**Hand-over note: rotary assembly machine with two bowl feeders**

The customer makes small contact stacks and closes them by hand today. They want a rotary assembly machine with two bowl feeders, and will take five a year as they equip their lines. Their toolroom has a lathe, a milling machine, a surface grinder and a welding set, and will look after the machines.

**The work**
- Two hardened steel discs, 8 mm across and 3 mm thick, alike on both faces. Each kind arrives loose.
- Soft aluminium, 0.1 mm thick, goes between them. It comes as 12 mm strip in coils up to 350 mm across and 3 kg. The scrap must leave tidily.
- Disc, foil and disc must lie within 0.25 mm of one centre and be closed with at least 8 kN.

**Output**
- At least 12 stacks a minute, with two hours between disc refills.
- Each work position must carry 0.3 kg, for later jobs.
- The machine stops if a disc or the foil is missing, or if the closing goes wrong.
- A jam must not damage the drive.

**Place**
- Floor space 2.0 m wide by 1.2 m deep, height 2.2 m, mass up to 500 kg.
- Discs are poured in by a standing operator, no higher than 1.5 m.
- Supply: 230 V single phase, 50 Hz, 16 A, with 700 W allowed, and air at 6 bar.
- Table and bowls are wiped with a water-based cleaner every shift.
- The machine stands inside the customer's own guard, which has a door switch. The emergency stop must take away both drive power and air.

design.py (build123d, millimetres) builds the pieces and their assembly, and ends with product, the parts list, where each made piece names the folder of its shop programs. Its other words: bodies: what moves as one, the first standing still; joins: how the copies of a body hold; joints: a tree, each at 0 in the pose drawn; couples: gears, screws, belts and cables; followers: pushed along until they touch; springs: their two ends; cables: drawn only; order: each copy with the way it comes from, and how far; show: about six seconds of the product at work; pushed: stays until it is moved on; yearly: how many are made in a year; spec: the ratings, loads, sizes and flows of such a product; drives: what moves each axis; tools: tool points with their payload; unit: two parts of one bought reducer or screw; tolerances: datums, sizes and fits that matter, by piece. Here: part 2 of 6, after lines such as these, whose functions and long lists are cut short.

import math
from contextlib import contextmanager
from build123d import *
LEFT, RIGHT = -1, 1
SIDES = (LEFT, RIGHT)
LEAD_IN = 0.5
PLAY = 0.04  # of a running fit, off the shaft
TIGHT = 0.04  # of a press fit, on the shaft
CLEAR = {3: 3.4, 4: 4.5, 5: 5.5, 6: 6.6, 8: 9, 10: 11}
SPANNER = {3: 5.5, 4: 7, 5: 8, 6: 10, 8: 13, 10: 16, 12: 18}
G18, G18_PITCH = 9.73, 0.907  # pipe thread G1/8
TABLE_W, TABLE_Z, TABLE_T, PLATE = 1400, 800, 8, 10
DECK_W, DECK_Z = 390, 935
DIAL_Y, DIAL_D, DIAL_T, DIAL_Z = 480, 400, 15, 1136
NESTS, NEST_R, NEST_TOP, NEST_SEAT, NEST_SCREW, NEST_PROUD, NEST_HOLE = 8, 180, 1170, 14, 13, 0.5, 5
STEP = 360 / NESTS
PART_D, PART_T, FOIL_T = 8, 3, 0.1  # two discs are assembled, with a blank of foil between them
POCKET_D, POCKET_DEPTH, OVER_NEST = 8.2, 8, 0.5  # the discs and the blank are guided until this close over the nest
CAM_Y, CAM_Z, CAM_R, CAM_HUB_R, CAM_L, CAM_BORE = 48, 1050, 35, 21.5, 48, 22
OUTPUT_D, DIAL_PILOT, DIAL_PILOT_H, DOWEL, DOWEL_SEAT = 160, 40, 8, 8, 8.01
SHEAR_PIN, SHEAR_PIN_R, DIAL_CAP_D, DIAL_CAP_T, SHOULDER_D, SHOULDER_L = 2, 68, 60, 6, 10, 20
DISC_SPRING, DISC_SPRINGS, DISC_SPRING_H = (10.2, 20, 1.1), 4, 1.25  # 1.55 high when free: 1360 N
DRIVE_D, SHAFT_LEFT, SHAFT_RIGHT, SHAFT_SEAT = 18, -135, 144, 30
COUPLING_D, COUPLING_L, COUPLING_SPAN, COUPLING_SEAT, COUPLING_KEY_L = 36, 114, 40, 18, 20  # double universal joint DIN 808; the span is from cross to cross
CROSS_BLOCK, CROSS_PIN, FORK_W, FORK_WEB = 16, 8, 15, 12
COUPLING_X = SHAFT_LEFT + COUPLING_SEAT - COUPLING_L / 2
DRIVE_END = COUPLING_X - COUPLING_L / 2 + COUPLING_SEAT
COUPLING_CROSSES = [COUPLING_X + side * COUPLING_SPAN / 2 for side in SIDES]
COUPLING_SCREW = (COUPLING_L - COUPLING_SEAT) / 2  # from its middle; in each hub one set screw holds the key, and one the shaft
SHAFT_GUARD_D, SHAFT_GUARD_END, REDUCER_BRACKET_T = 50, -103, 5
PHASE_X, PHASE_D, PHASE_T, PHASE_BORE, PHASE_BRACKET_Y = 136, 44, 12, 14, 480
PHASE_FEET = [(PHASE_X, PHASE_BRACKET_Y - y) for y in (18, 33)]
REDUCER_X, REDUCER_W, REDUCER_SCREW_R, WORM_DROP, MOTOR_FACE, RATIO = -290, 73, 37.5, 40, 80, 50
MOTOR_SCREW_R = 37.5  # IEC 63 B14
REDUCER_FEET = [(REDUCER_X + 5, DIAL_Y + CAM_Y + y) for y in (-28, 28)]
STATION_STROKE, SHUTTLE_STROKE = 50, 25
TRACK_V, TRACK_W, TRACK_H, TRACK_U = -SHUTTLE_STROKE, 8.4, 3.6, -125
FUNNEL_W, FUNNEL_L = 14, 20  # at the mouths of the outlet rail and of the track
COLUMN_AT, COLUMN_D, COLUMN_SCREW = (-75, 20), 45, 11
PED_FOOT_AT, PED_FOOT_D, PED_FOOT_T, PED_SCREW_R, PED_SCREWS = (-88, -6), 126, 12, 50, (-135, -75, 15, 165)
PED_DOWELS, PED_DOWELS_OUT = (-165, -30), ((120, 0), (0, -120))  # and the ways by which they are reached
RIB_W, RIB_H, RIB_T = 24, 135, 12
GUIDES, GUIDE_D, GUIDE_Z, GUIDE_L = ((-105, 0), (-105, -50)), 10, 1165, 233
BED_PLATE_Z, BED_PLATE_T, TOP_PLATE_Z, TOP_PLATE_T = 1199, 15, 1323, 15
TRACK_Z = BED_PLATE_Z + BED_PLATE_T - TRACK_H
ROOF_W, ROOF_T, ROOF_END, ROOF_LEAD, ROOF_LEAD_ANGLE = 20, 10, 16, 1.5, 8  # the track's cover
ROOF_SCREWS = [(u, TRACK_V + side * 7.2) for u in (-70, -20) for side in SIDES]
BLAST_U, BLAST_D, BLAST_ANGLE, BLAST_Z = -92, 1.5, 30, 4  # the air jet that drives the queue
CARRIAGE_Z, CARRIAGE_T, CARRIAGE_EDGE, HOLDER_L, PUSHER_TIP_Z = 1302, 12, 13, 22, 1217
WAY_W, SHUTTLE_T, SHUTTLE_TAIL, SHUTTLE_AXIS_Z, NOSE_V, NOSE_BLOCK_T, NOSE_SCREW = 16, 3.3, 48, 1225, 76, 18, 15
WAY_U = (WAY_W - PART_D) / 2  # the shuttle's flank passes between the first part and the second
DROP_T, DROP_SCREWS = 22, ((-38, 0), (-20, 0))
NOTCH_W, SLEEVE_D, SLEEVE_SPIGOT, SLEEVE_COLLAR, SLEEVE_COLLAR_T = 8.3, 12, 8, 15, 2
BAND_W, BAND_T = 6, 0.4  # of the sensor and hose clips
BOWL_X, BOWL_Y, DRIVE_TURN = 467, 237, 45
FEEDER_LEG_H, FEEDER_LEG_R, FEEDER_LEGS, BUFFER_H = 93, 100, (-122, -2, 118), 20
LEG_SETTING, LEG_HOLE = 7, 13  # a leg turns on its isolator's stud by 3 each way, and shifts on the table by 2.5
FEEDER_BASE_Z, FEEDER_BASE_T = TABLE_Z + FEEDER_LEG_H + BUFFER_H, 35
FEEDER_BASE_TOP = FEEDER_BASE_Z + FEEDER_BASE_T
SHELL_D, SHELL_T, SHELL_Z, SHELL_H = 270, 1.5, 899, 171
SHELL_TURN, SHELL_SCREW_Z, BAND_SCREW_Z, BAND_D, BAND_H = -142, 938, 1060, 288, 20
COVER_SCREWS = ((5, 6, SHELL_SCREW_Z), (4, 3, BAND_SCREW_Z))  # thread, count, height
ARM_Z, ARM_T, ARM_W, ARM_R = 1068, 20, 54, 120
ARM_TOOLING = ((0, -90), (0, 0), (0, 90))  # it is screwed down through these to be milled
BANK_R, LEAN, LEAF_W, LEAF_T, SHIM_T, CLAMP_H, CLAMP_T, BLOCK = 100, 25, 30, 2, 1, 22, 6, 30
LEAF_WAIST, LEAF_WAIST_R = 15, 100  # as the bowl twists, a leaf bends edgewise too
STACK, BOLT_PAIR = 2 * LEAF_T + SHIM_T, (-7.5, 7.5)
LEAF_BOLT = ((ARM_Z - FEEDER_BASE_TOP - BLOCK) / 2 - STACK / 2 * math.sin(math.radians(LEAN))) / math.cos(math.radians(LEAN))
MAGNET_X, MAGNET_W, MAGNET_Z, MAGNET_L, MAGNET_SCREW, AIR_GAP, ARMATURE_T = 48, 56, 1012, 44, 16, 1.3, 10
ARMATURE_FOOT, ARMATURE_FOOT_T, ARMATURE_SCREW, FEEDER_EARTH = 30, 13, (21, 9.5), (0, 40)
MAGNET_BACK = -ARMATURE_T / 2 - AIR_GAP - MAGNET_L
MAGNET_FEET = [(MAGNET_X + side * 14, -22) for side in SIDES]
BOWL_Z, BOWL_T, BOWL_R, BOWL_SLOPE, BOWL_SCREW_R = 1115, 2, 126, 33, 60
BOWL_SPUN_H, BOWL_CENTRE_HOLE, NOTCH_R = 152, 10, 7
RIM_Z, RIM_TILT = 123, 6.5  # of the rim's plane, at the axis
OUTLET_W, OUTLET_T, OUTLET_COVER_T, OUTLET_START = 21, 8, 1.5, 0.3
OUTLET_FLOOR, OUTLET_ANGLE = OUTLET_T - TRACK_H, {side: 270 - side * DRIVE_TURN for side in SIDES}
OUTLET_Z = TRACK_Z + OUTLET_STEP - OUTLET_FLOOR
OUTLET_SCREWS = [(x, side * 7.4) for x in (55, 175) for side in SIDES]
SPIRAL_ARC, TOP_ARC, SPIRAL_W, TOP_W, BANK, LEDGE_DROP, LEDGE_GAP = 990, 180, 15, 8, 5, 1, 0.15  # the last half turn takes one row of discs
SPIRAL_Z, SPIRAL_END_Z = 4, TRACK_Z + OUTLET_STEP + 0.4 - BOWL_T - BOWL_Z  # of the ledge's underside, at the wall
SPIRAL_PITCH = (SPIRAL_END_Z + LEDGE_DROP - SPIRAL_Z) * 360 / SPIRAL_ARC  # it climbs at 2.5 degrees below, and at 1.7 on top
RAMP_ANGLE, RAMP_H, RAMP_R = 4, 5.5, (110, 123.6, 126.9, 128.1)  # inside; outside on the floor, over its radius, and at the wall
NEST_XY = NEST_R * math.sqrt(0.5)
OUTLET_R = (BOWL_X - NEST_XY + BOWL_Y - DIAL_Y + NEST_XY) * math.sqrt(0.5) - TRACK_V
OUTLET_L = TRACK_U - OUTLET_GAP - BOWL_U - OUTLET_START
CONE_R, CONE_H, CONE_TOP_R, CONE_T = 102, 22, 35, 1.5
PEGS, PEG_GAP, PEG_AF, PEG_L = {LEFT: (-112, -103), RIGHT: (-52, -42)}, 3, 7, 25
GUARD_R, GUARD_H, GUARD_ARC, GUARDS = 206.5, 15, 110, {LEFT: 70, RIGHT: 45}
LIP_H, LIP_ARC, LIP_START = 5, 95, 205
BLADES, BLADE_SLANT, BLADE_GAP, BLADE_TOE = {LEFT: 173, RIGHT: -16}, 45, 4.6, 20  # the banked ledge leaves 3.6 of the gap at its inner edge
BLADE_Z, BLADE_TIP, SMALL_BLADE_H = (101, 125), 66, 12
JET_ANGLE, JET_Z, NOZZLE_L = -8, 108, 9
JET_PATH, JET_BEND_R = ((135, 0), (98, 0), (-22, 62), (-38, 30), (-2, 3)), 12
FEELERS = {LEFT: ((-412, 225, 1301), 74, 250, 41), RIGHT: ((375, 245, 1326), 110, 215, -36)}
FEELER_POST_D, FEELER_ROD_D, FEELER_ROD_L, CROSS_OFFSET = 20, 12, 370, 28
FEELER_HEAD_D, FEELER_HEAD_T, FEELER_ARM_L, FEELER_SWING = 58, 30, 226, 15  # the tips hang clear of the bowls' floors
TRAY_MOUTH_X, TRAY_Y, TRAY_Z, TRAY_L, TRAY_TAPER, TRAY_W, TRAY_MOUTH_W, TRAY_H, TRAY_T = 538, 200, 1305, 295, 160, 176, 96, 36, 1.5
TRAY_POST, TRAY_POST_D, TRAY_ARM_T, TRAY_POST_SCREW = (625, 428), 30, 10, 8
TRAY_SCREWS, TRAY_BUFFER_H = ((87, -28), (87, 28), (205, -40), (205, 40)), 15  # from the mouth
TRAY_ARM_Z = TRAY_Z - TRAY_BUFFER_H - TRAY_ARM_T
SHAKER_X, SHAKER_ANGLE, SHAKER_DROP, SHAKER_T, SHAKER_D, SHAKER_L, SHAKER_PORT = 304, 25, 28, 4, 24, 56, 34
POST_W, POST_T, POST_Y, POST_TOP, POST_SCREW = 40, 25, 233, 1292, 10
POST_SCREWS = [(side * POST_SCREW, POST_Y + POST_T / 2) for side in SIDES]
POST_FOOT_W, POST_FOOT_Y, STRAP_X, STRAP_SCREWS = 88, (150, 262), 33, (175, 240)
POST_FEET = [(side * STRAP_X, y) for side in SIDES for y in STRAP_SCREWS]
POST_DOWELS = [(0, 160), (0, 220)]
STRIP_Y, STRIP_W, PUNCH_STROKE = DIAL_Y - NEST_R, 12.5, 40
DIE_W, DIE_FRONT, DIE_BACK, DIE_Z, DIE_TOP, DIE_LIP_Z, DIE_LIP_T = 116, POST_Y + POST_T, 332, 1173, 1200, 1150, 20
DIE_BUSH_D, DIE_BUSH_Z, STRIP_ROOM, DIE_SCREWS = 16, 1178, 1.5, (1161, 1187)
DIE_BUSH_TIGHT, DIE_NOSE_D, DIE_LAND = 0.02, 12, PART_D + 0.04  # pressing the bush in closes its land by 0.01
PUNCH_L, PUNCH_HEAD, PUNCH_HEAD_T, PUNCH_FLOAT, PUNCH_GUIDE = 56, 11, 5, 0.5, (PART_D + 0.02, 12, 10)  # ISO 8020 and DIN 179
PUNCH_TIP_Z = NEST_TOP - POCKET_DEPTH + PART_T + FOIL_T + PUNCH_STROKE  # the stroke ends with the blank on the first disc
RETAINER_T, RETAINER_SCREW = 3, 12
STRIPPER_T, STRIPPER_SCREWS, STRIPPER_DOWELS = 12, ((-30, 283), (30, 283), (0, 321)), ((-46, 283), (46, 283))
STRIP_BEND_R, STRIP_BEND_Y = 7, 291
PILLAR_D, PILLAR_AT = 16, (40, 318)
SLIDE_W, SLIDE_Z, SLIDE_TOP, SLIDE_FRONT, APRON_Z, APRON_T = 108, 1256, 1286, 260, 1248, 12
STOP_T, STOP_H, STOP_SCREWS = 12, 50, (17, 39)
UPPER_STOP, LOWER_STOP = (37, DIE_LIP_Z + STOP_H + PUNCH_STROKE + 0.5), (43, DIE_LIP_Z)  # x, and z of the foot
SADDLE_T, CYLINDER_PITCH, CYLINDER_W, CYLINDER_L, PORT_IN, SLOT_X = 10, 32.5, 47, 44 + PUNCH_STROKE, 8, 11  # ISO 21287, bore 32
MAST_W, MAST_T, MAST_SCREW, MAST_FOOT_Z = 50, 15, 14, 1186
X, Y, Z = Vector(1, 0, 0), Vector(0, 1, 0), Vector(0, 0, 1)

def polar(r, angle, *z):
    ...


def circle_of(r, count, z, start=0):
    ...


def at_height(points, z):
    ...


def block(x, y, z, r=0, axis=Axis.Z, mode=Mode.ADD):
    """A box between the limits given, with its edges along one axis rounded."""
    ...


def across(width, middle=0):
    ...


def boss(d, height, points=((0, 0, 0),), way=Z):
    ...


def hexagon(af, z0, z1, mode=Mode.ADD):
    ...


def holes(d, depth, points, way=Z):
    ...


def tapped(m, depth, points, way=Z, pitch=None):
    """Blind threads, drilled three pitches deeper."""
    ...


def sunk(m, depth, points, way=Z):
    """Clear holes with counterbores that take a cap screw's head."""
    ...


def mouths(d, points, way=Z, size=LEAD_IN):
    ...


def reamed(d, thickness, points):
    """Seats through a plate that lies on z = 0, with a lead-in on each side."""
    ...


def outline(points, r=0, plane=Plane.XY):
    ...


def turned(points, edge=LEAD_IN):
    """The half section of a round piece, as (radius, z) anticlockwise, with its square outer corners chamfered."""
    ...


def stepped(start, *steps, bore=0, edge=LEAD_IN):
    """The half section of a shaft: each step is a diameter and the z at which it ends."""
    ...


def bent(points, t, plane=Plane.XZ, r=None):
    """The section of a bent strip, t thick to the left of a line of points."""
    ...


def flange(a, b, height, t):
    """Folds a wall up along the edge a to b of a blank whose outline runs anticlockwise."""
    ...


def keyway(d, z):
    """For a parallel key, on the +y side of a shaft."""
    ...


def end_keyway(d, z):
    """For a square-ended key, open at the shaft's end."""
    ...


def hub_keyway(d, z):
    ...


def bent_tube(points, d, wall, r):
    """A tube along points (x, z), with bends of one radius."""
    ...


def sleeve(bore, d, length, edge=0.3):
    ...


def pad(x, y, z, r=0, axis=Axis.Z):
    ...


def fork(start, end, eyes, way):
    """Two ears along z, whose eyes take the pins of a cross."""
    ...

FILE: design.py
def make_coupling():
    """The middle of the double joint, which lets the reducer stand off the cam shaft's line. Its forks lie in one plane, so the cam turns evenly."""
    crosses = across(COUPLING_SPAN)
    with BuildPart() as coupling:
        add(fork(*crosses, crosses, Y))
        Cylinder(COUPLING_D / 2, FORK_WEB)
    return coupling.part


def make_coupling_hub():
    """The middle of the double joint is z = 0."""
    cross, root, face = COUPLING_SPAN / 2, COUPLING_L / 2 - COUPLING_SEAT, COUPLING_L / 2
    with BuildPart() as hub:
        add(fork(cross, root, [cross], X))
        boss(COUPLING_D, COUPLING_SEAT, [(0, 0, root)])
        holes(DRIVE_D, COUPLING_SEAT, [(0, 0, face)])
        mouths(DRIVE_D, [(0, 0, face)])
        hub_keyway(DRIVE_D, (root, face))
        for way in (X, Y):
            holes(6, 10, [way * COUPLING_D / 2 + Z * COUPLING_SCREW], way)
    return hub.part


def make_coupling_cross():
    with BuildPart() as cross:
        Box(CROSS_BLOCK - PLAY, CROSS_BLOCK - PLAY, CROSS_BLOCK)
        for way in (X, Y):
            boss(CROSS_PIN - PLAY, COUPLING_D - 1, [way * (1 - COUPLING_D) / 2], way)
    return cross.part


def make_drive_shaft():
    """The coupling holds it lengthwise; it slides in the reducer's hollow shaft."""
    with BuildPart() as shaft:
        revolve(stepped(REDUCER_X - 40, (DRIVE_D - 0.02, DRIVE_END)))
        end_keyway(DRIVE_D, DRIVE_END)
        keyway(DRIVE_D, REDUCER_X)
    return shaft.part


def make_phase_cam():
    with BuildPart() as cam:
        revolve(stepped(-PHASE_T / 2, (PHASE_D, PHASE_T / 2), bore=PHASE_BORE))
        block((-PHASE_D, -16), across(PHASE_D), across(PHASE_T), mode=Mode.SUBTRACT)  # this flat passes the switch in the dwell
        holes(5, 12, [(-16, 0, 0)], -X)
    return cam.part


def make_phase_bracket():
    with BuildPart() as bracket:
        extrude(bent([(-42, 0), (0, 0), (0, CAM_Z - DECK_Z + 14)], 3, Plane.YZ), 12, both=True)
        holes(CLEAR[5], 3, [(0, y - PHASE_BRACKET_Y, 3) for _, y in PHASE_FEET])
        holes(12, 3, [(0, 0, CAM_Z - DECK_Z)], Y)
    return bracket.part


def make_proximity_switch(d, length):
    with BuildPart() as switch:
        revolve(stepped(-length - 8, (max(d - 4, 4), -length), (d, 0)))
    return switch.part


def make_reducer_housing():
    """Size 040: the hollow shaft lies along x, the worm along y under it."""
    worm = lambda y: [(0, y, -WORM_DROP)]
    with BuildPart() as housing:
        block(across(REDUCER_W - 7), (-50, 50), (-71, 50), 14, Axis.Y)
        for x in (-18, -6, 6, 18):
            block(across(4, x), (-54, 50), (-8, 53))  # cooling ribs
        boss(87, REDUCER_W, [(-REDUCER_W / 2, 0, 0)], X)
        boss(54, MOTOR_FACE + 58, worm(-58), Y)
        boss(90, 8, worm(MOTOR_FACE - 8), Y)
        holes(72, 24, [(12, 0, 0)], X)
        holes(30.1, REDUCER_W, [(REDUCER_W / 2, 0, 0)], X)
        holes(20.1, MOTOR_FACE + 46, worm(MOTOR_FACE), Y)
        holes(32.1, 8.1, worm(MOTOR_FACE - 33.95), Y)  # the worm's thrust bearing
        holes(60, 3, worm(MOTOR_FACE), Y)
        holes(38, 3, worm(-58), -Y)
        holes(CLEAR[5], 8, [(x, MOTOR_FACE, z - WORM_DROP) for x, z, _ in circle_of(MOTOR_SCREW_R, 4, 0, 45)], Y)
        holes(6, 12, [(REDUCER_W / 2, y, z) for y, z, _ in circle_of(REDUCER_SCREW_R, 4, 0, 45)], X)
    return housing.part


def make_reducer_cap():
    return sleeve(0, 38, 3)


def make_worm_wheel():
    with BuildPart() as wheel:
        revolve(stepped(-39, (30, -11.9), (65, 11.9), (30, 39), bore=DRIVE_D))
        hub_keyway(DRIVE_D, (-39, 39))
    return wheel.part


def make_worm():
    """Its quill takes the motor's shaft; the flange's face is z = 0."""
    with BuildPart() as worm:
        revolve(stepped(4, (20, 34), (32, 42), (20, MOTOR_FACE - 28), (14, MOTOR_FACE + 28), (20, MOTOR_FACE + 45.9)))
        holes(11, 21, [(0, 0, 4)], -Z)
        block(across(4), (0, 7.3), (4, 25), mode=Mode.SUBTRACT)
    return worm.part


def make_motor_stator():
    """IEC 63 B14."""
    with BuildPart() as motor:
        revolve(stepped(-186, (90, -135), (104, -20), (90, 0), (60, 2.5)))
        with Locations((0, 0, -77.5)):
            with PolarLocations(55, 20):
                Box(12, 2.5, 110)
        block(across(80), (45, 104), (-115, -35), 6, Axis.Y)
        holes(12.1, 170, [(0, 0, 2.5)])
        holes(50.6, 70.2, [(0, 0, -44.9)])
        holes(5, 10, circle_of(MOTOR_SCREW_R, 4, 0, 45))
    return motor.part


def make_motor_cowl():
    with BuildPart() as cowl:
        revolve(turned([(0, -190), (52, -190), (61, -181), (61, -135), (45, -135), (45, -186), (0, -186)], 0))
        holes(10, 4, circle_of(30, 10, -190), -Z)
    return cowl.part


def make_motor_rotor():
    with BuildPart() as rotor:
        revolve(stepped(-165, (12, -115), (50, -45), (12, 2), (11, 23)))
        block(across(4), (0, 7), (6, 22))
    return rotor.part


def make_reducer_bracket():
    t, axis = REDUCER_BRACKET_T, CAM_Z - TABLE_Z
    with BuildPart() as bracket:
        extrude(bent([(-50, 0), (t, 0), (t, axis + 42)], t, r=6), 42, both=True)
        holes(40, t, [(t, 0, axis)], X)
        holes(8, t, [(t, y, axis + z) for y, z, _ in circle_of(REDUCER_SCREW_R, 4, 0, 45)], X)  # wide, to line the reducer up with the cam shaft
        holes(10, t, [(x - REDUCER_X - REDUCER_W / 2, y - DIAL_Y - CAM_Y, t) for x, y in REDUCER_FEET])
    return bracket.part


def make_shaft_guard():
    """Its outer holes reach the coupling's set screws; the crosses are oiled through the inner ones."""
    with BuildPart() as guard:
        revolve(stepped(REDUCER_X + REDUCER_W / 2 + REDUCER_BRACKET_T, (SHAFT_GUARD_D, SHAFT_GUARD_END), bore=SHAFT_GUARD_D - 4, edge=0))
        for side, cross in zip(SIDES, COUPLING_CROSSES):
            screw = COUPLING_X + side * COUPLING_SCREW
            for way, z in ((Y, cross), (Y, screw), (X * side, screw)):
                holes(9, 4, [way * SHAFT_GUARD_D / 2 + Z * z], way)
    return guard.part


def nest_screws(z):
    return [tuple((Rot(0, 0, STEP * k) * Pos(NEST_R, side * NEST_SCREW, z)).position) for k in range(NESTS) for side in SIDES]


def make_dial():
    with BuildPart() as dial:
        boss(DIAL_D, DIAL_T)
        holes(DIAL_PILOT, DIAL_T, [(0, 0, DIAL_T)])
        mouths(DIAL_PILOT, [(0, 0, 0)], -Z)
        holes(NEST_SEAT, DIAL_T, circle_of(NEST_R, NESTS, DIAL_T))
        holes(4, DIAL_T, nest_screws(DIAL_T))
        holes(SHEAR_PIN, DIAL_T, [(SHEAR_PIN_R, 0, DIAL_T)])
    return dial.part


def make_dial_cap():
    """It holds the dial down on the output plate. In a jam the pin shears and the dial slips, at 70 N m, which is 1.5 kN on a roller."""
    return sleeve(SHOULDER_D + 0.2, DIAL_CAP_D, DIAL_CAP_T, LEAD_IN)


def make_shear_pin():
    """The underside of its head is z = 0; the grooves swell it in the dial only."""
    with BuildPart() as pin:
        revolve(stepped(-20, (SHEAR_PIN - 0.02, -10), (SHEAR_PIN + 0.08, 0), (3.6, 1.2), edge=0.3))
    return pin.part


def make_disc_spring():
    """Drawn as fitted."""
    bore, od, t = DISC_SPRING
    with BuildPart() as spring:
        revolve(outline([(od / 2 - 0.5, 0), (od / 2, 0), (od / 2, t), (bore / 2 + 0.5, DISC_SPRING_H), (bore / 2, DISC_SPRING_H), (bore / 2, DISC_SPRING_H - t)], plane=Plane.XZ))
    return spring.part


def make_shoulder_screw():
    """ISO 7379; the end of its shoulder is z = 0."""
    with BuildPart() as screw:
        revolve(stepped(-13, (8, 0), (SHOULDER_D - 0.02, SHOULDER_L), (16, SHOULDER_L + 7), edge=0.3))
        hexagon(5, SHOULDER_L + 3, SHOULDER_L + 7, Mode.SUBTRACT)
    return screw.part


def make_nest():
    """Its spigot stands out under the dial, so that the anvil bears it and nothing else. The knock-out pin and the part sensor's beam pass through it."""
    top, foot, seat_r, pocket, hole = NEST_TOP - DIAL_Z - DIAL_T, -DIAL_T - NEST_PROUD, NEST_SEAT / 2 - 0.01, POCKET_D / 2, NEST_HOLE / 2
    with BuildPart() as nest:
        revolve(turned([(hole, foot), (seat_r, foot), (seat_r, 0), (18, 0), (18, 6), (8, 6), (8, top), (pocket, top), (pocket, top - POCKET_DEPTH), (hole, top - POCKET_DEPTH)]))
        holes(CLEAR[4], 6, [(0, side * NEST_SCREW, 6) for side in SIDES])
    return nest.part


# ---------------------------------------------------------------- loading stations


def station(side):
    return Pos(side * NEST_XY, DIAL_Y - NEST_XY) * Rot(0, 0, 90 + side * STEP)


def pedestal_holes(angles=PED_SCREWS):
    return [tuple(Vector(PED_FOOT_AT) + Vector(polar(PED_SCREW_R, a)))[:2] for a in angles]


def pedestal_feet(side, angles=PED_SCREWS):
    return [tuple((station(side) * Pos(u, -side * v)).position)[:2] for u, v in pedestal_holes(angles)]


def column_screws(z):
    return [(COLUMN_AT[0] + side * COLUMN_SCREW, COLUMN_AT[1], z) for side in SIDES]


def funnel(start, end, middle=0):
    """A groove for one row of discs, with a wide mouth."""
    half = [(start, FUNNEL_W / 2), (start + FUNNEL_L, TRACK_W / 2), (end, TRACK_W / 2)]
    return [(x, middle - y) for x, y in half] + [(x, middle + y) for x, y in reversed(half)]


def make_pedestal_foot():
    with BuildPart() as foot:
        boss(PED_FOOT_D, PED_FOOT_T, [(*PED_FOOT_AT, 0)])
        holes(10, PED_FOOT_T, [(*p, PED_FOOT_T) for p in pedestal_holes()])
        holes(DOWEL, PED_FOOT_T, at_height(pedestal_holes(PED_DOWELS), PED_FOOT_T))
    return foot.part


def make_pedestal():
    length = BED_PLATE_Z - DECK_Z - PED_FOOT_T
    with BuildPart() as column:
        boss(COLUMN_D, length)
        tapped(8, 16, [(side * COLUMN_SCREW, 0, length) for side in SIDES])
    return column.part


def make_pedestal_rib():
    with BuildPart() as rib:
        extrude(outline([(0, 0), (RIB_W, 0), (RIB_W, RIB_H - 35), (5, RIB_H), (0, RIB_H)], plane=Plane.XZ), RIB_T / 2, both=True)
    return rib.part


def make_left_track_plate():
    top, floor = BED_PLATE_T, TRACK_Z - BED_PLATE_Z
    with BuildPart() as plate:
        extrude(outline([(TRACK_U, -64), (22, -64), (WAY_U + 22, NOSE_V), (WAY_U - 22, NOSE_V), (-40, 46), (TRACK_U, 46)], 6), top)
        block(across(WAY_W, WAY_U), (2 * TRACK_V - 8, NOSE_V - NOSE_BLOCK_T - 2), (floor, top), 4, mode=Mode.SUBTRACT)
        extrude(outline(funnel(TRACK_U, 0, TRACK_V), plane=Plane.XY.offset(floor)), TRACK_H, mode=Mode.SUBTRACT)
        holes(NOTCH_W, top, [(0, 0, top)])
        holes(SLEEVE_D, SLEEVE_SPIGOT, [(0, 0, 0)], -Z)
        tapped(3, 7, at_height(ROOF_SCREWS, top))
        holes(GUIDE_D + 4, top, [(*p, top) for p in GUIDES])
        mouths(GUIDE_D + 4, [(*p, top) for p in GUIDES])
        holes(CLEAR[8], top, column_screws(top))
        holes(CLEAR[5], top, [(*p, top) for p in DROP_SCREWS])
        holes(5, top, [(WAY_U + side * NOSE_SCREW, NOSE_V - NOSE_BLOCK_T / 2, top) for side in SIDES])
    return plate.part


def make_right_track_plate():
    with BuildPart() as plate:
        add(mirror(make_left_track_plate(), Plane.XZ, mode=Mode.PRIVATE))
    return plate.part


def make_track_cover():
    """It keeps the discs from riding up on each other, and its slanted jet drives them on to the shuttle."""
    lead = ROOF_LEAD / math.tan(math.radians(ROOF_LEAD_ANGLE))
    with BuildPart() as cover:
        extrude(outline([(TRACK_U, ROOF_LEAD), (TRACK_U + lead, 0), (ROOF_END, 0), (ROOF_END, ROOF_T), (TRACK_U, ROOF_T)], plane=Plane.XZ), ROOF_W / 2, both=True)
        holes(CLEAR[3], ROOF_T, [(u, v - TRACK_V, ROOF_T) for u, v in ROOF_SCREWS])
        tapped(5, 5.5, [(BLAST_U, 0, ROOF_T)])
        along, down = polar(1, -BLAST_ANGLE)
        holes(BLAST_D, 3 * BLAST_Z, [(BLAST_U, 0, BLAST_Z)], (-along, 0, -down))
    return cover.part


def make_drop_guide():
    with BuildPart() as guide:
        block((-48, 22), across(30), (0, DROP_T))
        holes(SLEEVE_D, DROP_T, [(0, 0, DROP_T)])
        holes(SLEEVE_COLLAR + 1, SLEEVE_COLLAR_T, [(0, 0, DROP_T)])
        tapped(5, 11, [(*p, DROP_T) for p in DROP_SCREWS])
    return guide.part


def make_drop_sleeve():
    """Its bore is the pocket's, less than a disc's diagonal of 8.54: a disc can tilt by 4 degrees in it. The track plate's underside is z = 0."""
    d = SLEEVE_D - 0.02
    with BuildPart() as guide:
        revolve(stepped(NEST_TOP + OVER_NEST - BED_PLATE_Z, (d, -SLEEVE_COLLAR_T), (SLEEVE_COLLAR, 0), (d, SLEEVE_SPIGOT - 0.1), bore=POCKET_D, edge=0.3))
    return guide.part


def make_left_shuttle():
    """It takes one part off the track in its notch, shuts the track with its flank, and brings the part over the drop hole."""
    axis = SHUTTLE_AXIS_Z - TRACK_Z - 0.05
    with BuildPart() as shuttle:
        block(across(WAY_W - 0.1), (-SHUTTLE_STROKE - 7, SHUTTLE_TAIL), (0, axis + 7), 4.5)
        block(across(WAY_W), (-SHUTTLE_STROKE - 7, 35), (SHUTTLE_T, axis + 7), mode=Mode.SUBTRACT)
        with BuildSketch():
            with Locations((-NOTCH_W - WAY_U - 0.05, 0)):
                SlotCenterToCenter(2 * NOTCH_W, NOTCH_W)
        extrude(amount=axis, mode=Mode.SUBTRACT)
        holes(6, SHUTTLE_TAIL - 35, [(0, SHUTTLE_TAIL, axis)], Y)
    return shuttle.part


def make_right_shuttle():
    with BuildPart() as shuttle:
        add(mirror(make_left_shuttle(), Plane.XZ, mode=Mode.PRIVATE))
    return shuttle.part


def make_nose_block():
    axis = SHUTTLE_AXIS_Z - BED_PLATE_Z - BED_PLATE_T
    with BuildPart() as holder:
        block(across(2 * NOSE_SCREW + 12), across(NOSE_BLOCK_T), (0, 2 * axis))
        holes(16, NOSE_BLOCK_T, [(0, NOSE_BLOCK_T / 2, axis)], Y)  # ISO 6432 nose, M16 x 1.5
        holes(CLEAR[5], 2 * axis, [(side * NOSE_SCREW, 0, 2 * axis) for side in SIDES])
    return holder.part


def make_station_spacer():
    return sleeve(COLUMN_D - 8, COLUMN_D, TOP_PLATE_Z - BED_PLATE_Z - BED_PLATE_T, LEAD_IN)


def make_top_plate():
    with BuildPart() as plate:
        extrude(outline([(-120, -64), (-85, -64), (22, -22), (22, 22), (-50, 46), (-120, 46)], 6), TOP_PLATE_T)
        reamed(GUIDE_D + 4, TOP_PLATE_T, GUIDES)
        holes(22, TOP_PLATE_T, [(0, 0, TOP_PLATE_T)])  # ISO 6432 nose, M22 x 1.5
        holes(CLEAR[8], TOP_PLATE_T, column_screws(TOP_PLATE_T))
    return plate.part


def make_carriage():
    edge = GUIDES[0][0] - CARRIAGE_EDGE
    with BuildPart() as plate:
        extrude(outline([(edge, -62), (-88, -62), (14, -14), (14, 14), (-42, 14), (-56, -8), (-90, -8), (-97, 11), (edge, 11)], 4), CARRIAGE_T)
        reamed(GUIDE_D, CARRIAGE_T, GUIDES)
        holes(8, CARRIAGE_T, [(0, 0, CARRIAGE_T)])
        holes(5, CARRIAGE_EDGE, [(edge, v, CARRIAGE_T / 2) for _, v in GUIDES], -X)
    return plate.part


def make_guide_bush():
    return sleeve(GUIDE_D + PLAY, GUIDE_D + 4, BED_PLATE_T)


def make_guide_rod():
    with BuildPart() as rod:
        boss(GUIDE_D, GUIDE_L)
    return rod.part


def make_pusher_holder():
    """It locks the piston rod in the carriage."""
    return sleeve(8, 20, HOLDER_L, LEAD_IN)


def make_pusher():
    shoulder, r = CARRIAGE_Z - HOLDER_L - PUSHER_TIP_Z, PART_D / 2 - 0.1
    with BuildPart() as pusher:
        revolve(turned([(0, 0), (r, 0), (r, STATION_STROKE - 2), (6.5, STATION_STROKE + 2), (6.5, shoulder), (3, shoulder), (3, shoulder + 2.5), (4, shoulder + 2.5), (4, shoulder + 12), (0, shoulder + 12)]))
    return pusher.part


def make_round_cylinder(size, eye=True):
    """ISO 6432; the shoulder behind the nose is z = 0, the ports face +y."""
    bore, stroke, cap_d, cap, nose, nose_l, rod, _, _, length, port = size
    with BuildPart() as barrel:
        revolve(stepped(-length, (cap_d, cap - length), (bore + 1.3, -cap), (cap_d, 0), (nose, nose_l)))
        if eye:
            block(across(0.6 * cap_d), across(0.8 * cap_d), (-length - 0.8 * cap_d, -length), 0.35 * cap_d, Axis.X)
            holes(rod, cap_d, [(cap_d / 2, 0, -length - 0.4 * cap_d)], X)
        holes(bore, length - 2 * cap, [(0, 0, -cap)])
        holes(rod + 0.1, nose_l + cap, [(0, 0, nose_l)])
        holes(port, 5, [(0, cap_d / 2, z) for z in (-cap / 2, cap / 2 - length)], Y)
    return barrel.part


def make_piston_rod(size):
    bore, stroke, _, cap, _, _, rod, out, thread, length, _ = size
    with BuildPart() as piston:
        revolve(stepped(cap - length + 0.05, (bore - 0.1, -cap - stroke - 0.05), (rod, out + thread)))
    return piston.part


def make_band(d):
    """Drawn tight on that diameter, without its lock"""
    with BuildPart() as band:
        boss(d + 2 * BAND_T, BAND_W, [(0, 0, -BAND_W / 2)])
        holes(d, BAND_W, [(0, 0, BAND_W / 2)])
    return band.part


def make_reed_switch(bore):
    """Its saddle sits on the barrel, astride the band."""
    r = bore / 2 + 0.65
    with BuildPart() as switch:
        block((r - 2, r + 9), across(9), across(14), 1.5)
        holes(2 * r, 14, [(0, 0, 7)])
        holes(2 * r + 2 * BAND_T, BAND_W, [(0, 0, BAND_W / 2)])
    return switch.part


# ---------------------------------------------------------------- bowl feeders


def make_feeder_leg():
    top = FEEDER_LEG_H - LEG_SETTING
    with BuildPart() as leg:
        revolve(stepped(0, (44, 46), (52, top), edge=1))
        tapped(8, 16, [(0, 0, 0)], -Z)
        tapped(8, 21, [(0, 0, top)])
    return leg.part


def make_isolator():
    with BuildPart() as mount:
        revolve(stepped(-20, (8, 0), (30, BUFFER_H), (8, BUFFER_H + 20)))
    return mount.part


def shell_screws(count, z, d=SHELL_D):
    return [(polar(d / 2, SHELL_TURN + 360 * k / count, z), polar(1, SHELL_TURN + 360 * k / count, 0)) for k in range(count)]


def make_feeder_base():
    d = SHELL_D - 2 * SHELL_T - 0.2
    with BuildPart() as base:
        revolve(stepped(0, (d, FEEDER_BASE_T), edge=1))
        holes(12, FEEDER_BASE_T, [(0, 0, 0)], -Z)  # M12 x 1.5, for the gland
        tapped(8, 21, [polar(FEEDER_LEG_R, a, 0) for a in FEEDER_LEGS], -Z)
        tapped(8, 15, [(side * x, side * y, FEEDER_BASE_T) for side in SIDES for x, y in MAGNET_FEET])
        for at, way in shell_screws(6, SHELL_SCREW_Z - FEEDER_BASE_Z, d):
            tapped(5, 10, [at], way)
    return base.part

def make_spring_block():
    """The middle of its leaning seat lies over the origin."""
    lean = BLOCK / 2 * math.tan(math.radians(LEAN))
    with BuildPart() as seat_block:
        extrude(outline([(-BLOCK, 0), (lean, 0), (-lean, BLOCK), (-BLOCK, BLOCK)], plane=Plane.YZ), BLOCK / 2, both=True)
        tapped(6, 16, [(x, 0, BLOCK / 2) for x in BOLT_PAIR], (0, *polar(1, LEAN)))
    return seat_block.part


def spring_plate(length, t, bolts):
    with BuildPart() as plate:
        block(across(LEAF_W), across(length), (0, t), 2)
        holes(6.2, t, [(x, y, t) for x in BOLT_PAIR for y in bolts])
    return plate.part


def make_leaf_spring():
    """Waisted between its clamps. Eight of them tune the bowl to 54 Hz, a little above the mains."""
    with BuildPart() as leaf:
        add(spring_plate(2 * LEAF_BOLT + CLAMP_H + 2, LEAF_T, (-LEAF_BOLT, LEAF_BOLT)))
        with BuildSketch(), Locations(*[(side * (LEAF_WAIST / 2 + LEAF_WAIST_R), 0) for side in SIDES]):
            Circle(LEAF_WAIST_R)
        extrude(amount=LEAF_T, mode=Mode.SUBTRACT)
    return leaf.part


def make_leaf_shim():
    return spring_plate(CLAMP_H, SHIM_T, (0,))


def make_leaf_clamp():
    return spring_plate(CLAMP_H + 2, CLAMP_T, (0,))


def armature_screws(z):
    return [(side * ARMATURE_SCREW[0], way * ARMATURE_SCREW[1], z) for side in SIDES for way in SIDES]


def make_cross_arm():
    with BuildPart() as arm:
        with BuildSketch() as cross:
            Rectangle(2 * ARM_R, ARM_W)
            Rectangle(ARM_W, 2 * ARM_R)
            fillet(cross.vertices(), 8)
        extrude(amount=ARM_T)
        tapped(6, 11, circle_of(BOWL_SCREW_R, 4, ARM_T))
        sunk(6, ARM_T, [(side * (MAGNET_X + x), y, z) for side in SIDES for x, y, z in armature_screws(ARM_T)])
        holes(CLEAR[5], ARM_T, at_height(ARM_TOOLING, ARM_T))
    return arm.part


def make_armature():
    top = ARM_Z - MAGNET_Z
    with BuildPart() as keeper:
        block(across(MAGNET_W + 4), across(ARMATURE_T), (-30, top))
        block(across(MAGNET_W + 4), across(ARMATURE_FOOT), (top - ARMATURE_FOOT_T, top))
        holes(6, ARMATURE_FOOT_T, armature_screws(top))
    return keeper.part


def make_magnet_core():
    """An E core; its back is y = 0."""
    with BuildPart() as core:
        block(across(MAGNET_W), (0, MAGNET_L), across(36))
        for side in SIDES:
            block(across(10, side * 14), (12, MAGNET_L), across(36), mode=Mode.SUBTRACT)
        holes(6, 11, [(side * MAGNET_SCREW, 0, 0) for side in SIDES], -Y)
    return core.part


def make_magnet_coil():
    with BuildPart() as coil:
        block(across(37.6), (12, MAGNET_L - 3), across(56), 7, Axis.Y)
        block(across(18), (12, MAGNET_L), across(36), mode=Mode.SUBTRACT)
    return coil.part


def make_magnet_bracket():
    """Its slots set the air gap."""
    t, high = 5, MAGNET_Z - FEEDER_BASE_TOP
    with BuildPart() as bracket:
        extrude(bent([(-t, high + 18), (-t, 0), (45, 0)], t, Plane.YZ, 6), MAGNET_W / 2, both=True)
        holes(CLEAR[6], t, [(side * MAGNET_SCREW, 0, high) for side in SIDES], Y)
        with BuildSketch():
            with Locations(*[(x - MAGNET_X, y - MAGNET_BACK) for x, y in MAGNET_FEET]):
                SlotCenterToCenter(3, CLEAR[8], rotation=90)
        extrude(amount=t, mode=Mode.SUBTRACT)
    return bracket.part


def make_feeder_cover():
    with BuildPart() as cover:
        revolve(stepped(0, (SHELL_D, SHELL_H), bore=SHELL_D - 2 * SHELL_T, edge=0))
        for m, count, z in COVER_SCREWS:
            for at, way in shell_screws(count, z - SHELL_Z):
                holes(CLEAR[m], 3, [at], way)
    return cover.part


def make_cover_band():
    skirt = SHELL_D - 2 * SHELL_T - 0.2
    with BuildPart() as band:
        revolve(turned([(125, -18), (skirt / 2, -18), (skirt / 2, 0), (BAND_D / 2, 0), (BAND_D / 2, BAND_H - 3), (BAND_D / 2 - 3, BAND_H), (125, BAND_H)], 1))
        for at, way in shell_screws(3, BAND_SCREW_Z - SHELL_Z - SHELL_H, skirt):
            holes(4, 10, [at], way)
    return band.part


def make_bowl_foot():
    top = BOWL_Z - ARM_Z - ARM_T
    with BuildPart() as foot:
        revolve(turned([(0, 0), (75, 0), (75, 4), (137, 4), (137, 9), (BOWL_R + 2, top), (0, top)], 1))
        holes(CLEAR[6], top, circle_of(BOWL_SCREW_R, 4, top))
        tapped(8, 16, [(0, 0, top)])
    return foot.part


def bowl_radius(z, outside=False):
    return BOWL_R + (z - BOWL_T) * math.tan(math.radians(BOWL_SLOPE)) + outside * BOWL_T / math.cos(math.radians(BOWL_SLOPE))


def on_bowl(angle, z):
    """A point on the outside of the wall, and its normal."""
    return polar(bowl_radius(z, True), angle, z), polar(math.cos(math.radians(BOWL_SLOPE)), angle, -math.sin(math.radians(BOWL_SLOPE)))


def ledge_z(before):
    """The underside of the ledge at the wall, so many degrees before the outlet."""
    return SPIRAL_END_Z - SPIRAL_PITCH * before / 360 + LEDGE_DROP * (before > TOP_ARC)


def track_z(side, angle, laps=0):
    """The face on which the discs run at an angle of the bowl, on the top lap or so many laps under it."""
    return ledge_z(side * (angle - OUTLET_ANGLE[side]) % 360 + 360 * laps) + BOWL_T


def peg_seats(side):
    """The pegs push over the discs that stand on edge or lean on the wall."""
    along, out = polar(1, BOWL_SLOPE)
    return [on_bowl(angle, track_z(side, angle, 1) + PEG_GAP + PEG_AF / 2 * along - BOWL_T * out) for angle in PEGS[side]]


def bowl(side):
    """A spun cone, whose rim falls to the front and is cut away where the track leaves."""
    with BuildPart() as shell:
        revolve(bent([(BOWL_CENTRE_HOLE / 2, 0), (bowl_radius(0, True), 0), (bowl_radius(BOWL_SPUN_H, True), BOWL_SPUN_H)], BOWL_T, r=2 * BOWL_T))
        split(bisect_by=Plane((0, 0, RIM_Z)).rotated((RIM_TILT, 0, 0)), keep=Keep.BOTTOM)
        with Locations(Rot(0, 0, 90 + side * DRIVE_TURN)):
            block((0, 250), sorted((side * (OUTLET_R - OUTLET_W / 2 - 0.3), side * 250)), (OUTLET_Z - BOWL_Z, BOWL_SPUN_H), NOTCH_R, mode=Mode.SUBTRACT)
        holes(CLEAR[6], BOWL_T, circle_of(BOWL_SCREW_R, 4, BOWL_T, DRIVE_TURN))
        for at, way in peg_seats(side):
            holes(CLEAR[4], 4, [at], way)
        if side == RIGHT:
            at, way = on_bowl(JET_ANGLE, JET_Z)
            holes(5, 4, [at], way)
    return shell.part


def make_left_bowl():
    return bowl(LEFT)


def make_right_bowl():
    return bowl(RIGHT)


def ledge_middle(width, before):
    """Radius and height of the middle of a banked ledge whose lower edge lies on the wall."""
    z = ledge_z(before)
    return Vector(bowl_radius(z) - LEDGE_GAP, z) + Vector(-width / 2, BOWL_T / 2).rotate(Axis.Z, -BANK)


def ledge(side, width, before, arc):
    """Flat bar wound on edge to a conical helix, and banked to the wall. It starts on +x, and climbs anticlockwise in the left bowl."""
    r, z, _ = ledge_middle(width, before)
    with BuildPart() as track:
        with BuildLine() as path:
            Helix(SPIRAL_PITCH / math.cos(math.radians(BOWL_SLOPE)), SPIRAL_PITCH * arc / 360, r, (0, 0, z), cone_angle=BOWL_SLOPE)
        ahead = path.line % 0
        with BuildSketch(Plane(path.line @ 0, x_dir=Z.cross(ahead), z_dir=ahead)):
            Rectangle(width, BOWL_T, rotation=BANK)
        sweep(is_frenet=True)
        if side == RIGHT:
            mirror(about=Plane.XZ, mode=Mode.REPLACE)
    return track.part


SPIRAL, TOP_LEDGE = (SPIRAL_W, SPIRAL_ARC, SPIRAL_ARC - TOP_ARC - 0.2), (TOP_W, TOP_ARC, TOP_ARC - 0.1)


def make_left_spiral():
    return ledge(LEFT, *SPIRAL)


def make_right_spiral():
    return ledge(RIGHT, *SPIRAL)


def make_left_top_ledge():
    return ledge(LEFT, *TOP_LEDGE)


def make_right_top_ledge():
    return ledge(RIGHT, *TOP_LEDGE)


RAMP_L = RAMP_H / math.sin(math.radians(RAMP_ANGLE))
FEATHER_L = BOWL_T / math.tan(math.radians(RAMP_ANGLE))


def ramp(side):
    """It leads the discs from the floor up to the spiral. Its start, y = 0, is ground to a feather edge from below, and lies on that bevel."""
    at = lambda r, y: (-side * math.sqrt(r**2 - (RAMP_L - y) ** 2), y)
    inside, on_floor, over_radius, at_wall = RAMP_R
    tip, end = 0.5, RAMP_L - 0.6
    with BuildPart() as plate:
        with BuildSketch():
            with BuildLine():
                ThreePointArc(at(inside, end), at(inside, FEATHER_L), at(inside, tip))
                Line(at(inside, tip), at(on_floor, tip))
                ThreePointArc(at(on_floor, tip), at(on_floor, FEATHER_L / 2), at(on_floor, FEATHER_L))
                ThreePointArc(at(on_floor, FEATHER_L), at(over_radius, (FEATHER_L + end) / 2), at(at_wall, end))
                Line(at(at_wall, end), at(inside, end))
            make_face()
        extrude(amount=BOWL_T)
        extrude(outline([(0, 0), (FEATHER_L, 0), (0, BOWL_T)], plane=Plane.YZ), at_wall, both=True, mode=Mode.SUBTRACT)
    return plate.part


def make_left_ramp():
    return ramp(LEFT)


def make_right_ramp():
    return ramp(RIGHT)


def make_outlet_rail():
    """The outer side of its groove goes on from the bowl's wall."""
    with BuildPart() as chute:
        block((0, OUTLET_L), across(OUTLET_W), (0, OUTLET_T))
        extrude(outline(funnel(0, OUTLET_L), plane=Plane.XY.offset(OUTLET_FLOOR)), TRACK_H, mode=Mode.SUBTRACT)
        holes(3, OUTLET_T, at_height(OUTLET_SCREWS, OUTLET_T))
    return chute.part


def make_outlet_cover():
    """One disc passes under it; its slanted end turns a second one back into the bowl, which lies on the side of +y."""
    half = OUTLET_W / 2
    with BuildPart() as cover:
        extrude(outline([(FUNNEL_L, -half), (OUTLET_L, -half), (OUTLET_L, half), (FUNNEL_L + OUTLET_W, half)], 1), OUTLET_COVER_T)
        holes(CLEAR[3], OUTLET_COVER_T, at_height(OUTLET_SCREWS, OUTLET_COVER_T))
    return cover.part


def make_outlet_fairing():
    with BuildPart() as fairing:
        extrude(outline([(-5, -26), (15, -26), (OUTLET_L, -2), (OUTLET_L, 10), (-5, 18)], 2), BOWL_T)
    return fairing.part


def rim():
    """The middle of the bowl's rim, in its plane."""
    fall = math.tan(math.radians(BOWL_SLOPE)) * math.tan(math.radians(RIM_TILT))
    shift = (bowl_radius(RIM_Z) + BOWL_T / 2) * fall / (1 - fall**2)
    return Pos(0, 0, RIM_Z) * Rot(RIM_TILT, 0, 0) * Pos(0, shift, 0)


def make_rim_guard(height=GUARD_H, arc=GUARD_ARC):
    with BuildPart() as guard:
        revolve(stepped(0, (2 * GUARD_R + 2 * CONE_T, height), bore=2 * GUARD_R, edge=0), revolution_arc=arc)
    return guard.part


def make_rim_lip():
    """It lines the left bowl's low front rim."""
    return make_rim_guard(LIP_H, LIP_ARC)


def blade_foot(side):
    return track_z(side, BLADES[side]) + BLADE_GAP


def on_wall(side, z):
    """Where a blade's plane meets the wall: along the blade from its foot, and the height."""
    along, beside = polar(bowl_radius(blade_foot(side)), BLADE_SLANT)
    return (along - math.sqrt(bowl_radius(z) ** 2 - beside**2) - 0.05, z)


def make_wiper_blade():
    """Its toe lets one disc pass, and turns those that ride on others back into the bowl; its curved edge lies on the cone."""
    foot, (low, high) = blade_foot(LEFT), BLADE_Z
    with BuildPart() as blade:
        with BuildSketch():
            with BuildLine():
                Polyline(on_wall(LEFT, foot), (BLADE_TOE, foot), (BLADE_TOE + low - foot, low), (BLADE_TIP, low), (BLADE_TIP, high - 6), on_wall(LEFT, high))
                ThreePointArc(on_wall(LEFT, high), on_wall(LEFT, (foot + high) / 2), on_wall(LEFT, foot))
            make_face()
        extrude(amount=BOWL_T)
    return blade.part


def make_small_wiper_blade():
    foot = blade_foot(RIGHT)
    with BuildPart() as blade:
        extrude(outline([on_wall(RIGHT, foot), (BLADE_TOE, foot), (BLADE_TOE, foot + SMALL_BLADE_H - 3), on_wall(RIGHT, foot + SMALL_BLADE_H)]), BOWL_T)
    return blade.part


def make_jet_nozzle():
    """The elbow's nut: its side hole blows down the wall, on to the ledge ahead of the blade."""
    with BuildPart() as nozzle:
        hexagon(SPANNER[5], 0, NOZZLE_L)
        tapped(5, 3.5, [(0, 0, 0)], -Z)
        holes(BLAST_D, SPANNER[5] / 2, [(0, SPANNER[5] / 2, NOZZLE_L / 2)], Y)
    return nozzle.part


def make_floor_cone():
    with BuildPart() as cone:
        revolve(bent([(CLEAR[8] / 2, CONE_H), (CONE_TOP_R, CONE_H), (CONE_R, 0)], CONE_T, r=6))
    return cone.part


def make_cone_spacer():
    return sleeve(CLEAR[8], 20, CONE_H, LEAD_IN)


def make_jet_tube():
    return bent_tube(JET_PATH, 3, 0.5, JET_BEND_R)


def post(d, height, bottom=((0, 0),), top=(), m=8):
    with BuildPart() as bar:
        boss(d, height)
        tapped(m, 2 * m + 2, [(*p, 0) for p in bottom], -Z)
        if top:
            tapped(6, 13, [(*p, height) for p in top])
    return bar.part


def make_feeler_post(side):
    return post(FEELER_POST_D, FEELERS[side][0][2] - TABLE_Z + 16)


def make_left_feeler_post():
    return make_feeler_post(LEFT)


def make_right_feeler_post():
    return make_feeler_post(RIGHT)


def make_cross_clamp():
    """The post runs along z, the rod along y beside it."""
    with BuildPart() as clamp:
        block((-18, CROSS_OFFSET + 14), across(30), across(24))
        holes(FEELER_POST_D + 0.1, 24, [(0, 0, 12)])
        holes(FEELER_ROD_D + 0.1, 30, [(CROSS_OFFSET, 15, 0)], Y)
        holes(6, 12, [(-18, 0, 0)], -X)
        holes(6, 12, [(CROSS_OFFSET + 14, 0, 0)], X)
    return clamp.part


def make_feeler_rod():
    return sleeve(FEELER_ROD_D - 4, FEELER_ROD_D, FEELER_ROD_L, 0)


def make_cord_grip():
    with BuildPart() as grip:
        revolve(stepped(-6, (FEELER_ROD_D, 0), (FEELER_ROD_D - 3.3, 20), bore=5))
    return grip.part


def make_feeler_head(side):
    """The pendulum hangs along -y, in a slot whose ends stop it; the rod goes in at the back."""
    half = FEELER_HEAD_T / 2
    with BuildPart() as head:
        revolve(stepped(-half - 14, (22, -half), (FEELER_HEAD_D, half), edge=2.5))
        holes(FEELER_ROD_D + 0.1, 16, [(0, 0, -half - 14)], -Z)
        holes(4, 6, [(0, 11, -half - 7)], Y)
        holes(24.2, 7.2, [(0, 0, 3.6)])
        for angle in (0, FEELER_SWING / 2, FEELER_SWING):
            with Locations(Rot(0, 0, side * angle)):
                block(across(7.04), (-FEELER_HEAD_D, 0), across(7.2), mode=Mode.SUBTRACT)
        holes(5, 3, [(x, y, half) for x, y, _ in circle_of(20, 3, 0, 30)])
    return head.part


def make_feeler_pendulum():
    with BuildPart() as arm:
        Cylinder(12, 7)
        block(across(7), (-FEELER_ARM_L, 0), across(7), 2.5, Axis.Y)
    return arm.part


def make_refill_tray():
    """Its mouth is at x = 0."""
    mouth, wide = TRAY_MOUTH_W / 2, TRAY_W / 2
    floor = [(0, -mouth), (TRAY_TAPER, -wide), (TRAY_L, -wide), (TRAY_L, wide), (TRAY_TAPER, wide), (0, mouth)]
    with BuildPart() as tray:
        extrude(outline(floor), TRAY_T)
        for a, b in zip(floor, floor[1:]):
            gap = (Vector(b) - Vector(a)).normalized() * 0.5
            flange(Vector(a) + gap, Vector(b) - gap, TRAY_H, TRAY_T)
        holes(CLEAR[4], TRAY_T, at_height(TRAY_SCREWS, TRAY_T))
    return tray.part


def make_tray_post():
    screws = [(0, side * TRAY_POST_SCREW) for side in SIDES]
    return post(TRAY_POST_D, TRAY_ARM_Z - TABLE_Z, screws, screws, 6)


def make_tray_arm():
    """The post is the origin."""
    screws = [(x + TRAY_MOUTH_X - TRAY_POST[0], y + TRAY_Y - TRAY_POST[1]) for x, y in TRAY_SCREWS]
    (_, front), (_, back), (end, wide_front), (_, wide_back) = screws
    with BuildPart() as arm:
        extrude(outline([(-22, 20), (-22, front - 12), (end + 14, wide_front - 14), (end + 14, wide_back + 14), (22, back + 30), (22, 20)], 6), TRAY_ARM_T)
        extrude(outline([(22, front + 12), (end - 16, wide_front + 16), (end - 16, wide_back - 14), (22, back - 2)], 8), TRAY_ARM_T, mode=Mode.SUBTRACT)
        holes(CLEAR[6], TRAY_ARM_T, [(0, side * TRAY_POST_SCREW, TRAY_ARM_T) for side in SIDES])
        holes(4, TRAY_ARM_T, at_height(screws, TRAY_ARM_T))
    return arm.part


def make_tray_buffer():
    with BuildPart() as mount:
        revolve(stepped(-TRAY_ARM_T, (4, 0), (15, TRAY_BUFFER_H), edge=0.3))
        holes(4, 4, [(0, 0, TRAY_BUFFER_H)])
    return mount.part


def shaker_seat(drop=SHAKER_DROP):
    """On the bracket's leg, under the tray: z points up and towards the mouth, along the line of the vibrator's blows."""
    return Pos(SHAKER_X, 0, 0) * Rot(0, SHAKER_ANGLE - 90, 0) * Pos(-drop, 0, 0)


def make_vibrator_bracket():
    end, hole = shaker_seat(SHAKER_DROP + SHAKER_D / 2 + 2).position, shaker_seat()
    with BuildPart() as bracket:
        extrude(bent([(end.X, end.Z), (SHAKER_X, 0), (SHAKER_X - 70, 0)], SHAKER_T, r=5), 20, both=True)
        holes(CLEAR[6], SHAKER_T + 2, [(hole * Pos(0, 0, SHAKER_T + 1)).position], direction(hole, Z))
    return bracket.part


def make_tray_vibrator():
    with BuildPart() as vibrator:
        revolve(stepped(-SHAKER_L, (SHAKER_D, 0), (6, 14)))
        holes(5, 5, [(0, SHAKER_D / 2, -SHAKER_PORT)], Y)
    return vibrator.part


# ---------------------------------------------------------------- strip punch and reels; x and y as in the machine, unless a piece is round


def make_post_foot():
    with BuildPart() as foot:
        block(across(POST_FOOT_W), POST_FOOT_Y, (0, PLATE), 3)
        holes(CLEAR[8], PLATE, [(*p, PLATE) for p in POST_FEET + POST_SCREWS])
        mouths(CLEAR[8], [(*p, 0) for p in POST_SCREWS], -Z, 4.6)
        holes(DOWEL, PLATE, at_height(POST_DOWELS, PLATE))
    return foot.part


def make_foot_strap():
    with BuildPart() as strap:
        block(across(20), (STRAP_SCREWS[0] - 14, STRAP_SCREWS[1] + 14), (0, PLATE))
        holes(CLEAR[8], PLATE, [(0, y, PLATE) for y in STRAP_SCREWS])
    return strap.part


def make_reel_post():
    with BuildPart() as bar:
        block(across(POST_W), (POST_Y, DIE_FRONT), (DECK_Z + PLATE, POST_TOP))
        tapped(8, 17, [(*p, DECK_Z + PLATE) for p in POST_SCREWS], -Z)
        tapped(6, 12, [(*p, POST_TOP) for p in POST_SCREWS])
        sunk(8, POST_T, [(0, POST_Y, z) for z in DIE_SCREWS], -Y)
    return bar.part


def stop_screws(stop, y):
    return [(side * stop[0], y, stop[1] + z) for side in SIDES for z in STOP_SCREWS]


def pillars(z):
    return [(side * PILLAR_AT[0], PILLAR_AT[1], z) for side in SIDES]


def mast_screws(y, z):
    return [(side * MAST_SCREW, y, z) for side in SIDES]


def make_die_block():
    with BuildPart() as die:
        block(across(DIE_W), (DIE_FRONT, DIE_BACK), (DIE_Z, DIE_TOP))
        block(across(DIE_W), (DIE_FRONT, DIE_FRONT + DIE_LIP_T), (DIE_LIP_Z, DIE_Z))
        block(across(DIE_W), across(STRIP_W, STRIP_Y), (DIE_TOP - STRIP_ROOM, DIE_TOP), mode=Mode.SUBTRACT)
        holes(DIE_BUSH_D, DIE_TOP - DIE_BUSH_Z, [(0, STRIP_Y, DIE_TOP)])
        holes(DIE_NOSE_D + 0.5, DIE_TOP - DIE_Z, [(0, STRIP_Y, DIE_TOP)])
        holes(5, DIE_TOP - DIE_Z, at_height(STRIPPER_DOWELS, DIE_TOP))
        holes(PILLAR_D, DIE_TOP - DIE_Z, pillars(DIE_TOP))
        mouths(PILLAR_D, pillars(DIE_TOP))
        tapped(4, 10, at_height(STRIPPER_SCREWS, DIE_TOP))
        tapped(8, 11, [(0, DIE_FRONT, z) for z in DIE_SCREWS], -Y)
        tapped(6, 10, stop_screws(LOWER_STOP, DIE_FRONT), -Y)
        tapped(6, 11.5, mast_screws(DIE_BACK, MAST_FOOT_Z), Y)
    return die.part


def make_die_bush():
    """Its straight land keeps the blank flat on the punch, down to the nest's mouth."""
    top, nose, r, land = DIE_TOP - STRIP_ROOM - DIE_BUSH_Z, NEST_TOP + OVER_NEST - DIE_BUSH_Z, (DIE_BUSH_D + DIE_BUSH_TIGHT) / 2, DIE_LAND / 2
    with BuildPart() as bush:
        revolve(turned([(land, nose), (DIE_NOSE_D / 2, nose), (DIE_NOSE_D / 2, 0), (r - 0.5, 0), (r, 1), (r, top), (land, top)], 0))
    return bush.part


def make_stripper():
    """It is dowelled to the die block with the punch in the die, and its bush leads the punch to within 0.01."""
    with BuildPart() as plate:
        block(across(DIE_W), (SLIDE_FRONT + APRON_T + 1, DIE_BACK - 0.5), (0, STRIPPER_T), 3)
        holes(PILLAR_D + 1, STRIPPER_T, pillars(STRIPPER_T))
        reamed(PUNCH_GUIDE[1], STRIPPER_T, [(0, STRIP_Y)])
        holes(5, STRIPPER_T, at_height(STRIPPER_DOWELS, STRIPPER_T))
        sunk(4, STRIPPER_T, at_height(STRIPPER_SCREWS, STRIPPER_T))
        with BuildSketch(Plane.XZ.offset(-DIE_BACK)):
            Rectangle(DIE_W + 2, 2 * STRIP_BEND_R)
            with Locations((0, STRIPPER_T)):
                RectangleRounded(DIE_W, 2 * STRIPPER_T, STRIP_BEND_R, mode=Mode.SUBTRACT)  # the strip comes down and goes up round these radii
            with Locations((0, -STRIPPER_T)):
                Rectangle(2 * DIE_W, 2 * STRIPPER_T - 2, mode=Mode.SUBTRACT)
        extrude(amount=DIE_BACK - STRIP_BEND_Y, mode=Mode.SUBTRACT)
    return plate.part


def make_die_pillar():
    with BuildPart() as pillar:
        revolve(stepped(DIE_Z + 1, (PILLAR_D + TIGHT, DIE_TOP), (PILLAR_D - PLAY, POST_TOP - 2), edge=0.8))
    return pillar.part


def retainer_screws(z):
    return [(side * RETAINER_SCREW, STRIP_Y, z) for side in SIDES]


def make_punch_slide():
    """The punch's head floats in its pocket, so that the slide's play puts no side load on the cutting edges."""
    with BuildPart() as slide:
        block(across(SLIDE_W), (SLIDE_FRONT, DIE_BACK - 0.5), (APRON_Z, SLIDE_TOP), 4)
        block(across(SLIDE_W), (SLIDE_FRONT + APRON_T, DIE_BACK), (APRON_Z, SLIDE_Z), mode=Mode.SUBTRACT)
        holes(PILLAR_D + 6, SLIDE_TOP - SLIDE_Z, pillars(SLIDE_TOP))
        mouths(PILLAR_D + 6, pillars(SLIDE_TOP))
        tapped(10, 13, [(0, STRIP_Y, SLIDE_TOP)], pitch=1.25)
        holes(PUNCH_HEAD + PUNCH_FLOAT, PUNCH_TIP_Z + PUNCH_L - SLIDE_Z, [(0, STRIP_Y, SLIDE_Z)], -Z)
        tapped(3, 8, retainer_screws(SLIDE_Z), -Z)
        tapped(6, 10, stop_screws(UPPER_STOP, SLIDE_FRONT), -Y)
    return slide.part


def make_punch_retainer():
    with BuildPart() as plate:
        block(across(2 * RETAINER_SCREW + 12), across(18, STRIP_Y), (0, RETAINER_T), 3)
        holes(PART_D + PUNCH_FLOAT, RETAINER_T, [(0, STRIP_Y, RETAINER_T)])
        holes(CLEAR[3], RETAINER_T, retainer_screws(RETAINER_T))
        mouths(CLEAR[3], retainer_screws(0), -Z, 1.8)
    return plate.part


def make_pillar_bush():
    return sleeve(PILLAR_D, PILLAR_D + 6, 30)


def make_strip_punch():
    """Its sprung pin leaves the blank on the disc. A blank of 0.1 soft aluminium takes 180 of the cylinder's 483 N."""
    with BuildPart() as punch:
        revolve(stepped(-1, (1.6, 0), (PART_D, PUNCH_L - PUNCH_HEAD_T), (PUNCH_HEAD, PUNCH_L), edge=0))
    return punch.part


def make_stop_block():
    """The two pairs stand 0.5 apart when the piston is down; set closer in their slots, they end the stroke early for a thicker disc."""
    with BuildPart() as stop:
        block(across(30), (0, STOP_H), (0, STOP_T), 3)
        with BuildSketch():
            with Locations(*[(0, y - 2) for y in STOP_SCREWS]):
                SlotCenterToCenter(5, CLEAR[6], rotation=90)
        extrude(amount=STOP_T, mode=Mode.SUBTRACT)
    return stop.part


def cylinder_screws(z):
    return [(side * CYLINDER_PITCH / 2, STRIP_Y + way * CYLINDER_PITCH / 2, z) for side in SIDES for way in SIDES]


def make_cylinder_saddle():
    with BuildPart() as saddle:
        block(across(MAST_W), (POST_Y, DIE_BACK), (0, SADDLE_T))
        holes(14, SADDLE_T, [(0, STRIP_Y, SADDLE_T)])
        holes(5, SADDLE_T, cylinder_screws(SADDLE_T))
        holes(CLEAR[6], SADDLE_T, [(*p, SADDLE_T) for p in POST_SCREWS])
        tapped(4, 7, mast_screws(DIE_BACK, SADDLE_T / 2), Y)
    return saddle.part


def make_punch_cylinder():
    """ISO 21287, 32 x 40, its rod downward."""
    with BuildPart() as barrel:
        block(across(CYLINDER_W), across(CYLINDER_W, STRIP_Y), (0, CYLINDER_L), 5)
        for side in SIDES:
            block(across(4, side * SLOT_X), across(6, STRIP_Y - CYLINDER_W / 2), (0, CYLINDER_L), mode=Mode.SUBTRACT)  # grooves for the reed switches
        holes(32, CYLINDER_L - 28, [(0, STRIP_Y, CYLINDER_L - 14)])
        holes(12.1, 14, [(0, STRIP_Y, 14)])
        holes(5.2, CYLINDER_L, cylinder_screws(CYLINDER_L))
        holes(G18, 5, [(0, STRIP_Y - CYLINDER_W / 2, z) for z in (PORT_IN, CYLINDER_L - PORT_IN)], -Y)
    return barrel.part


def make_punch_reed_switch():
    return pad(across(4), across(22), (-3, 0))
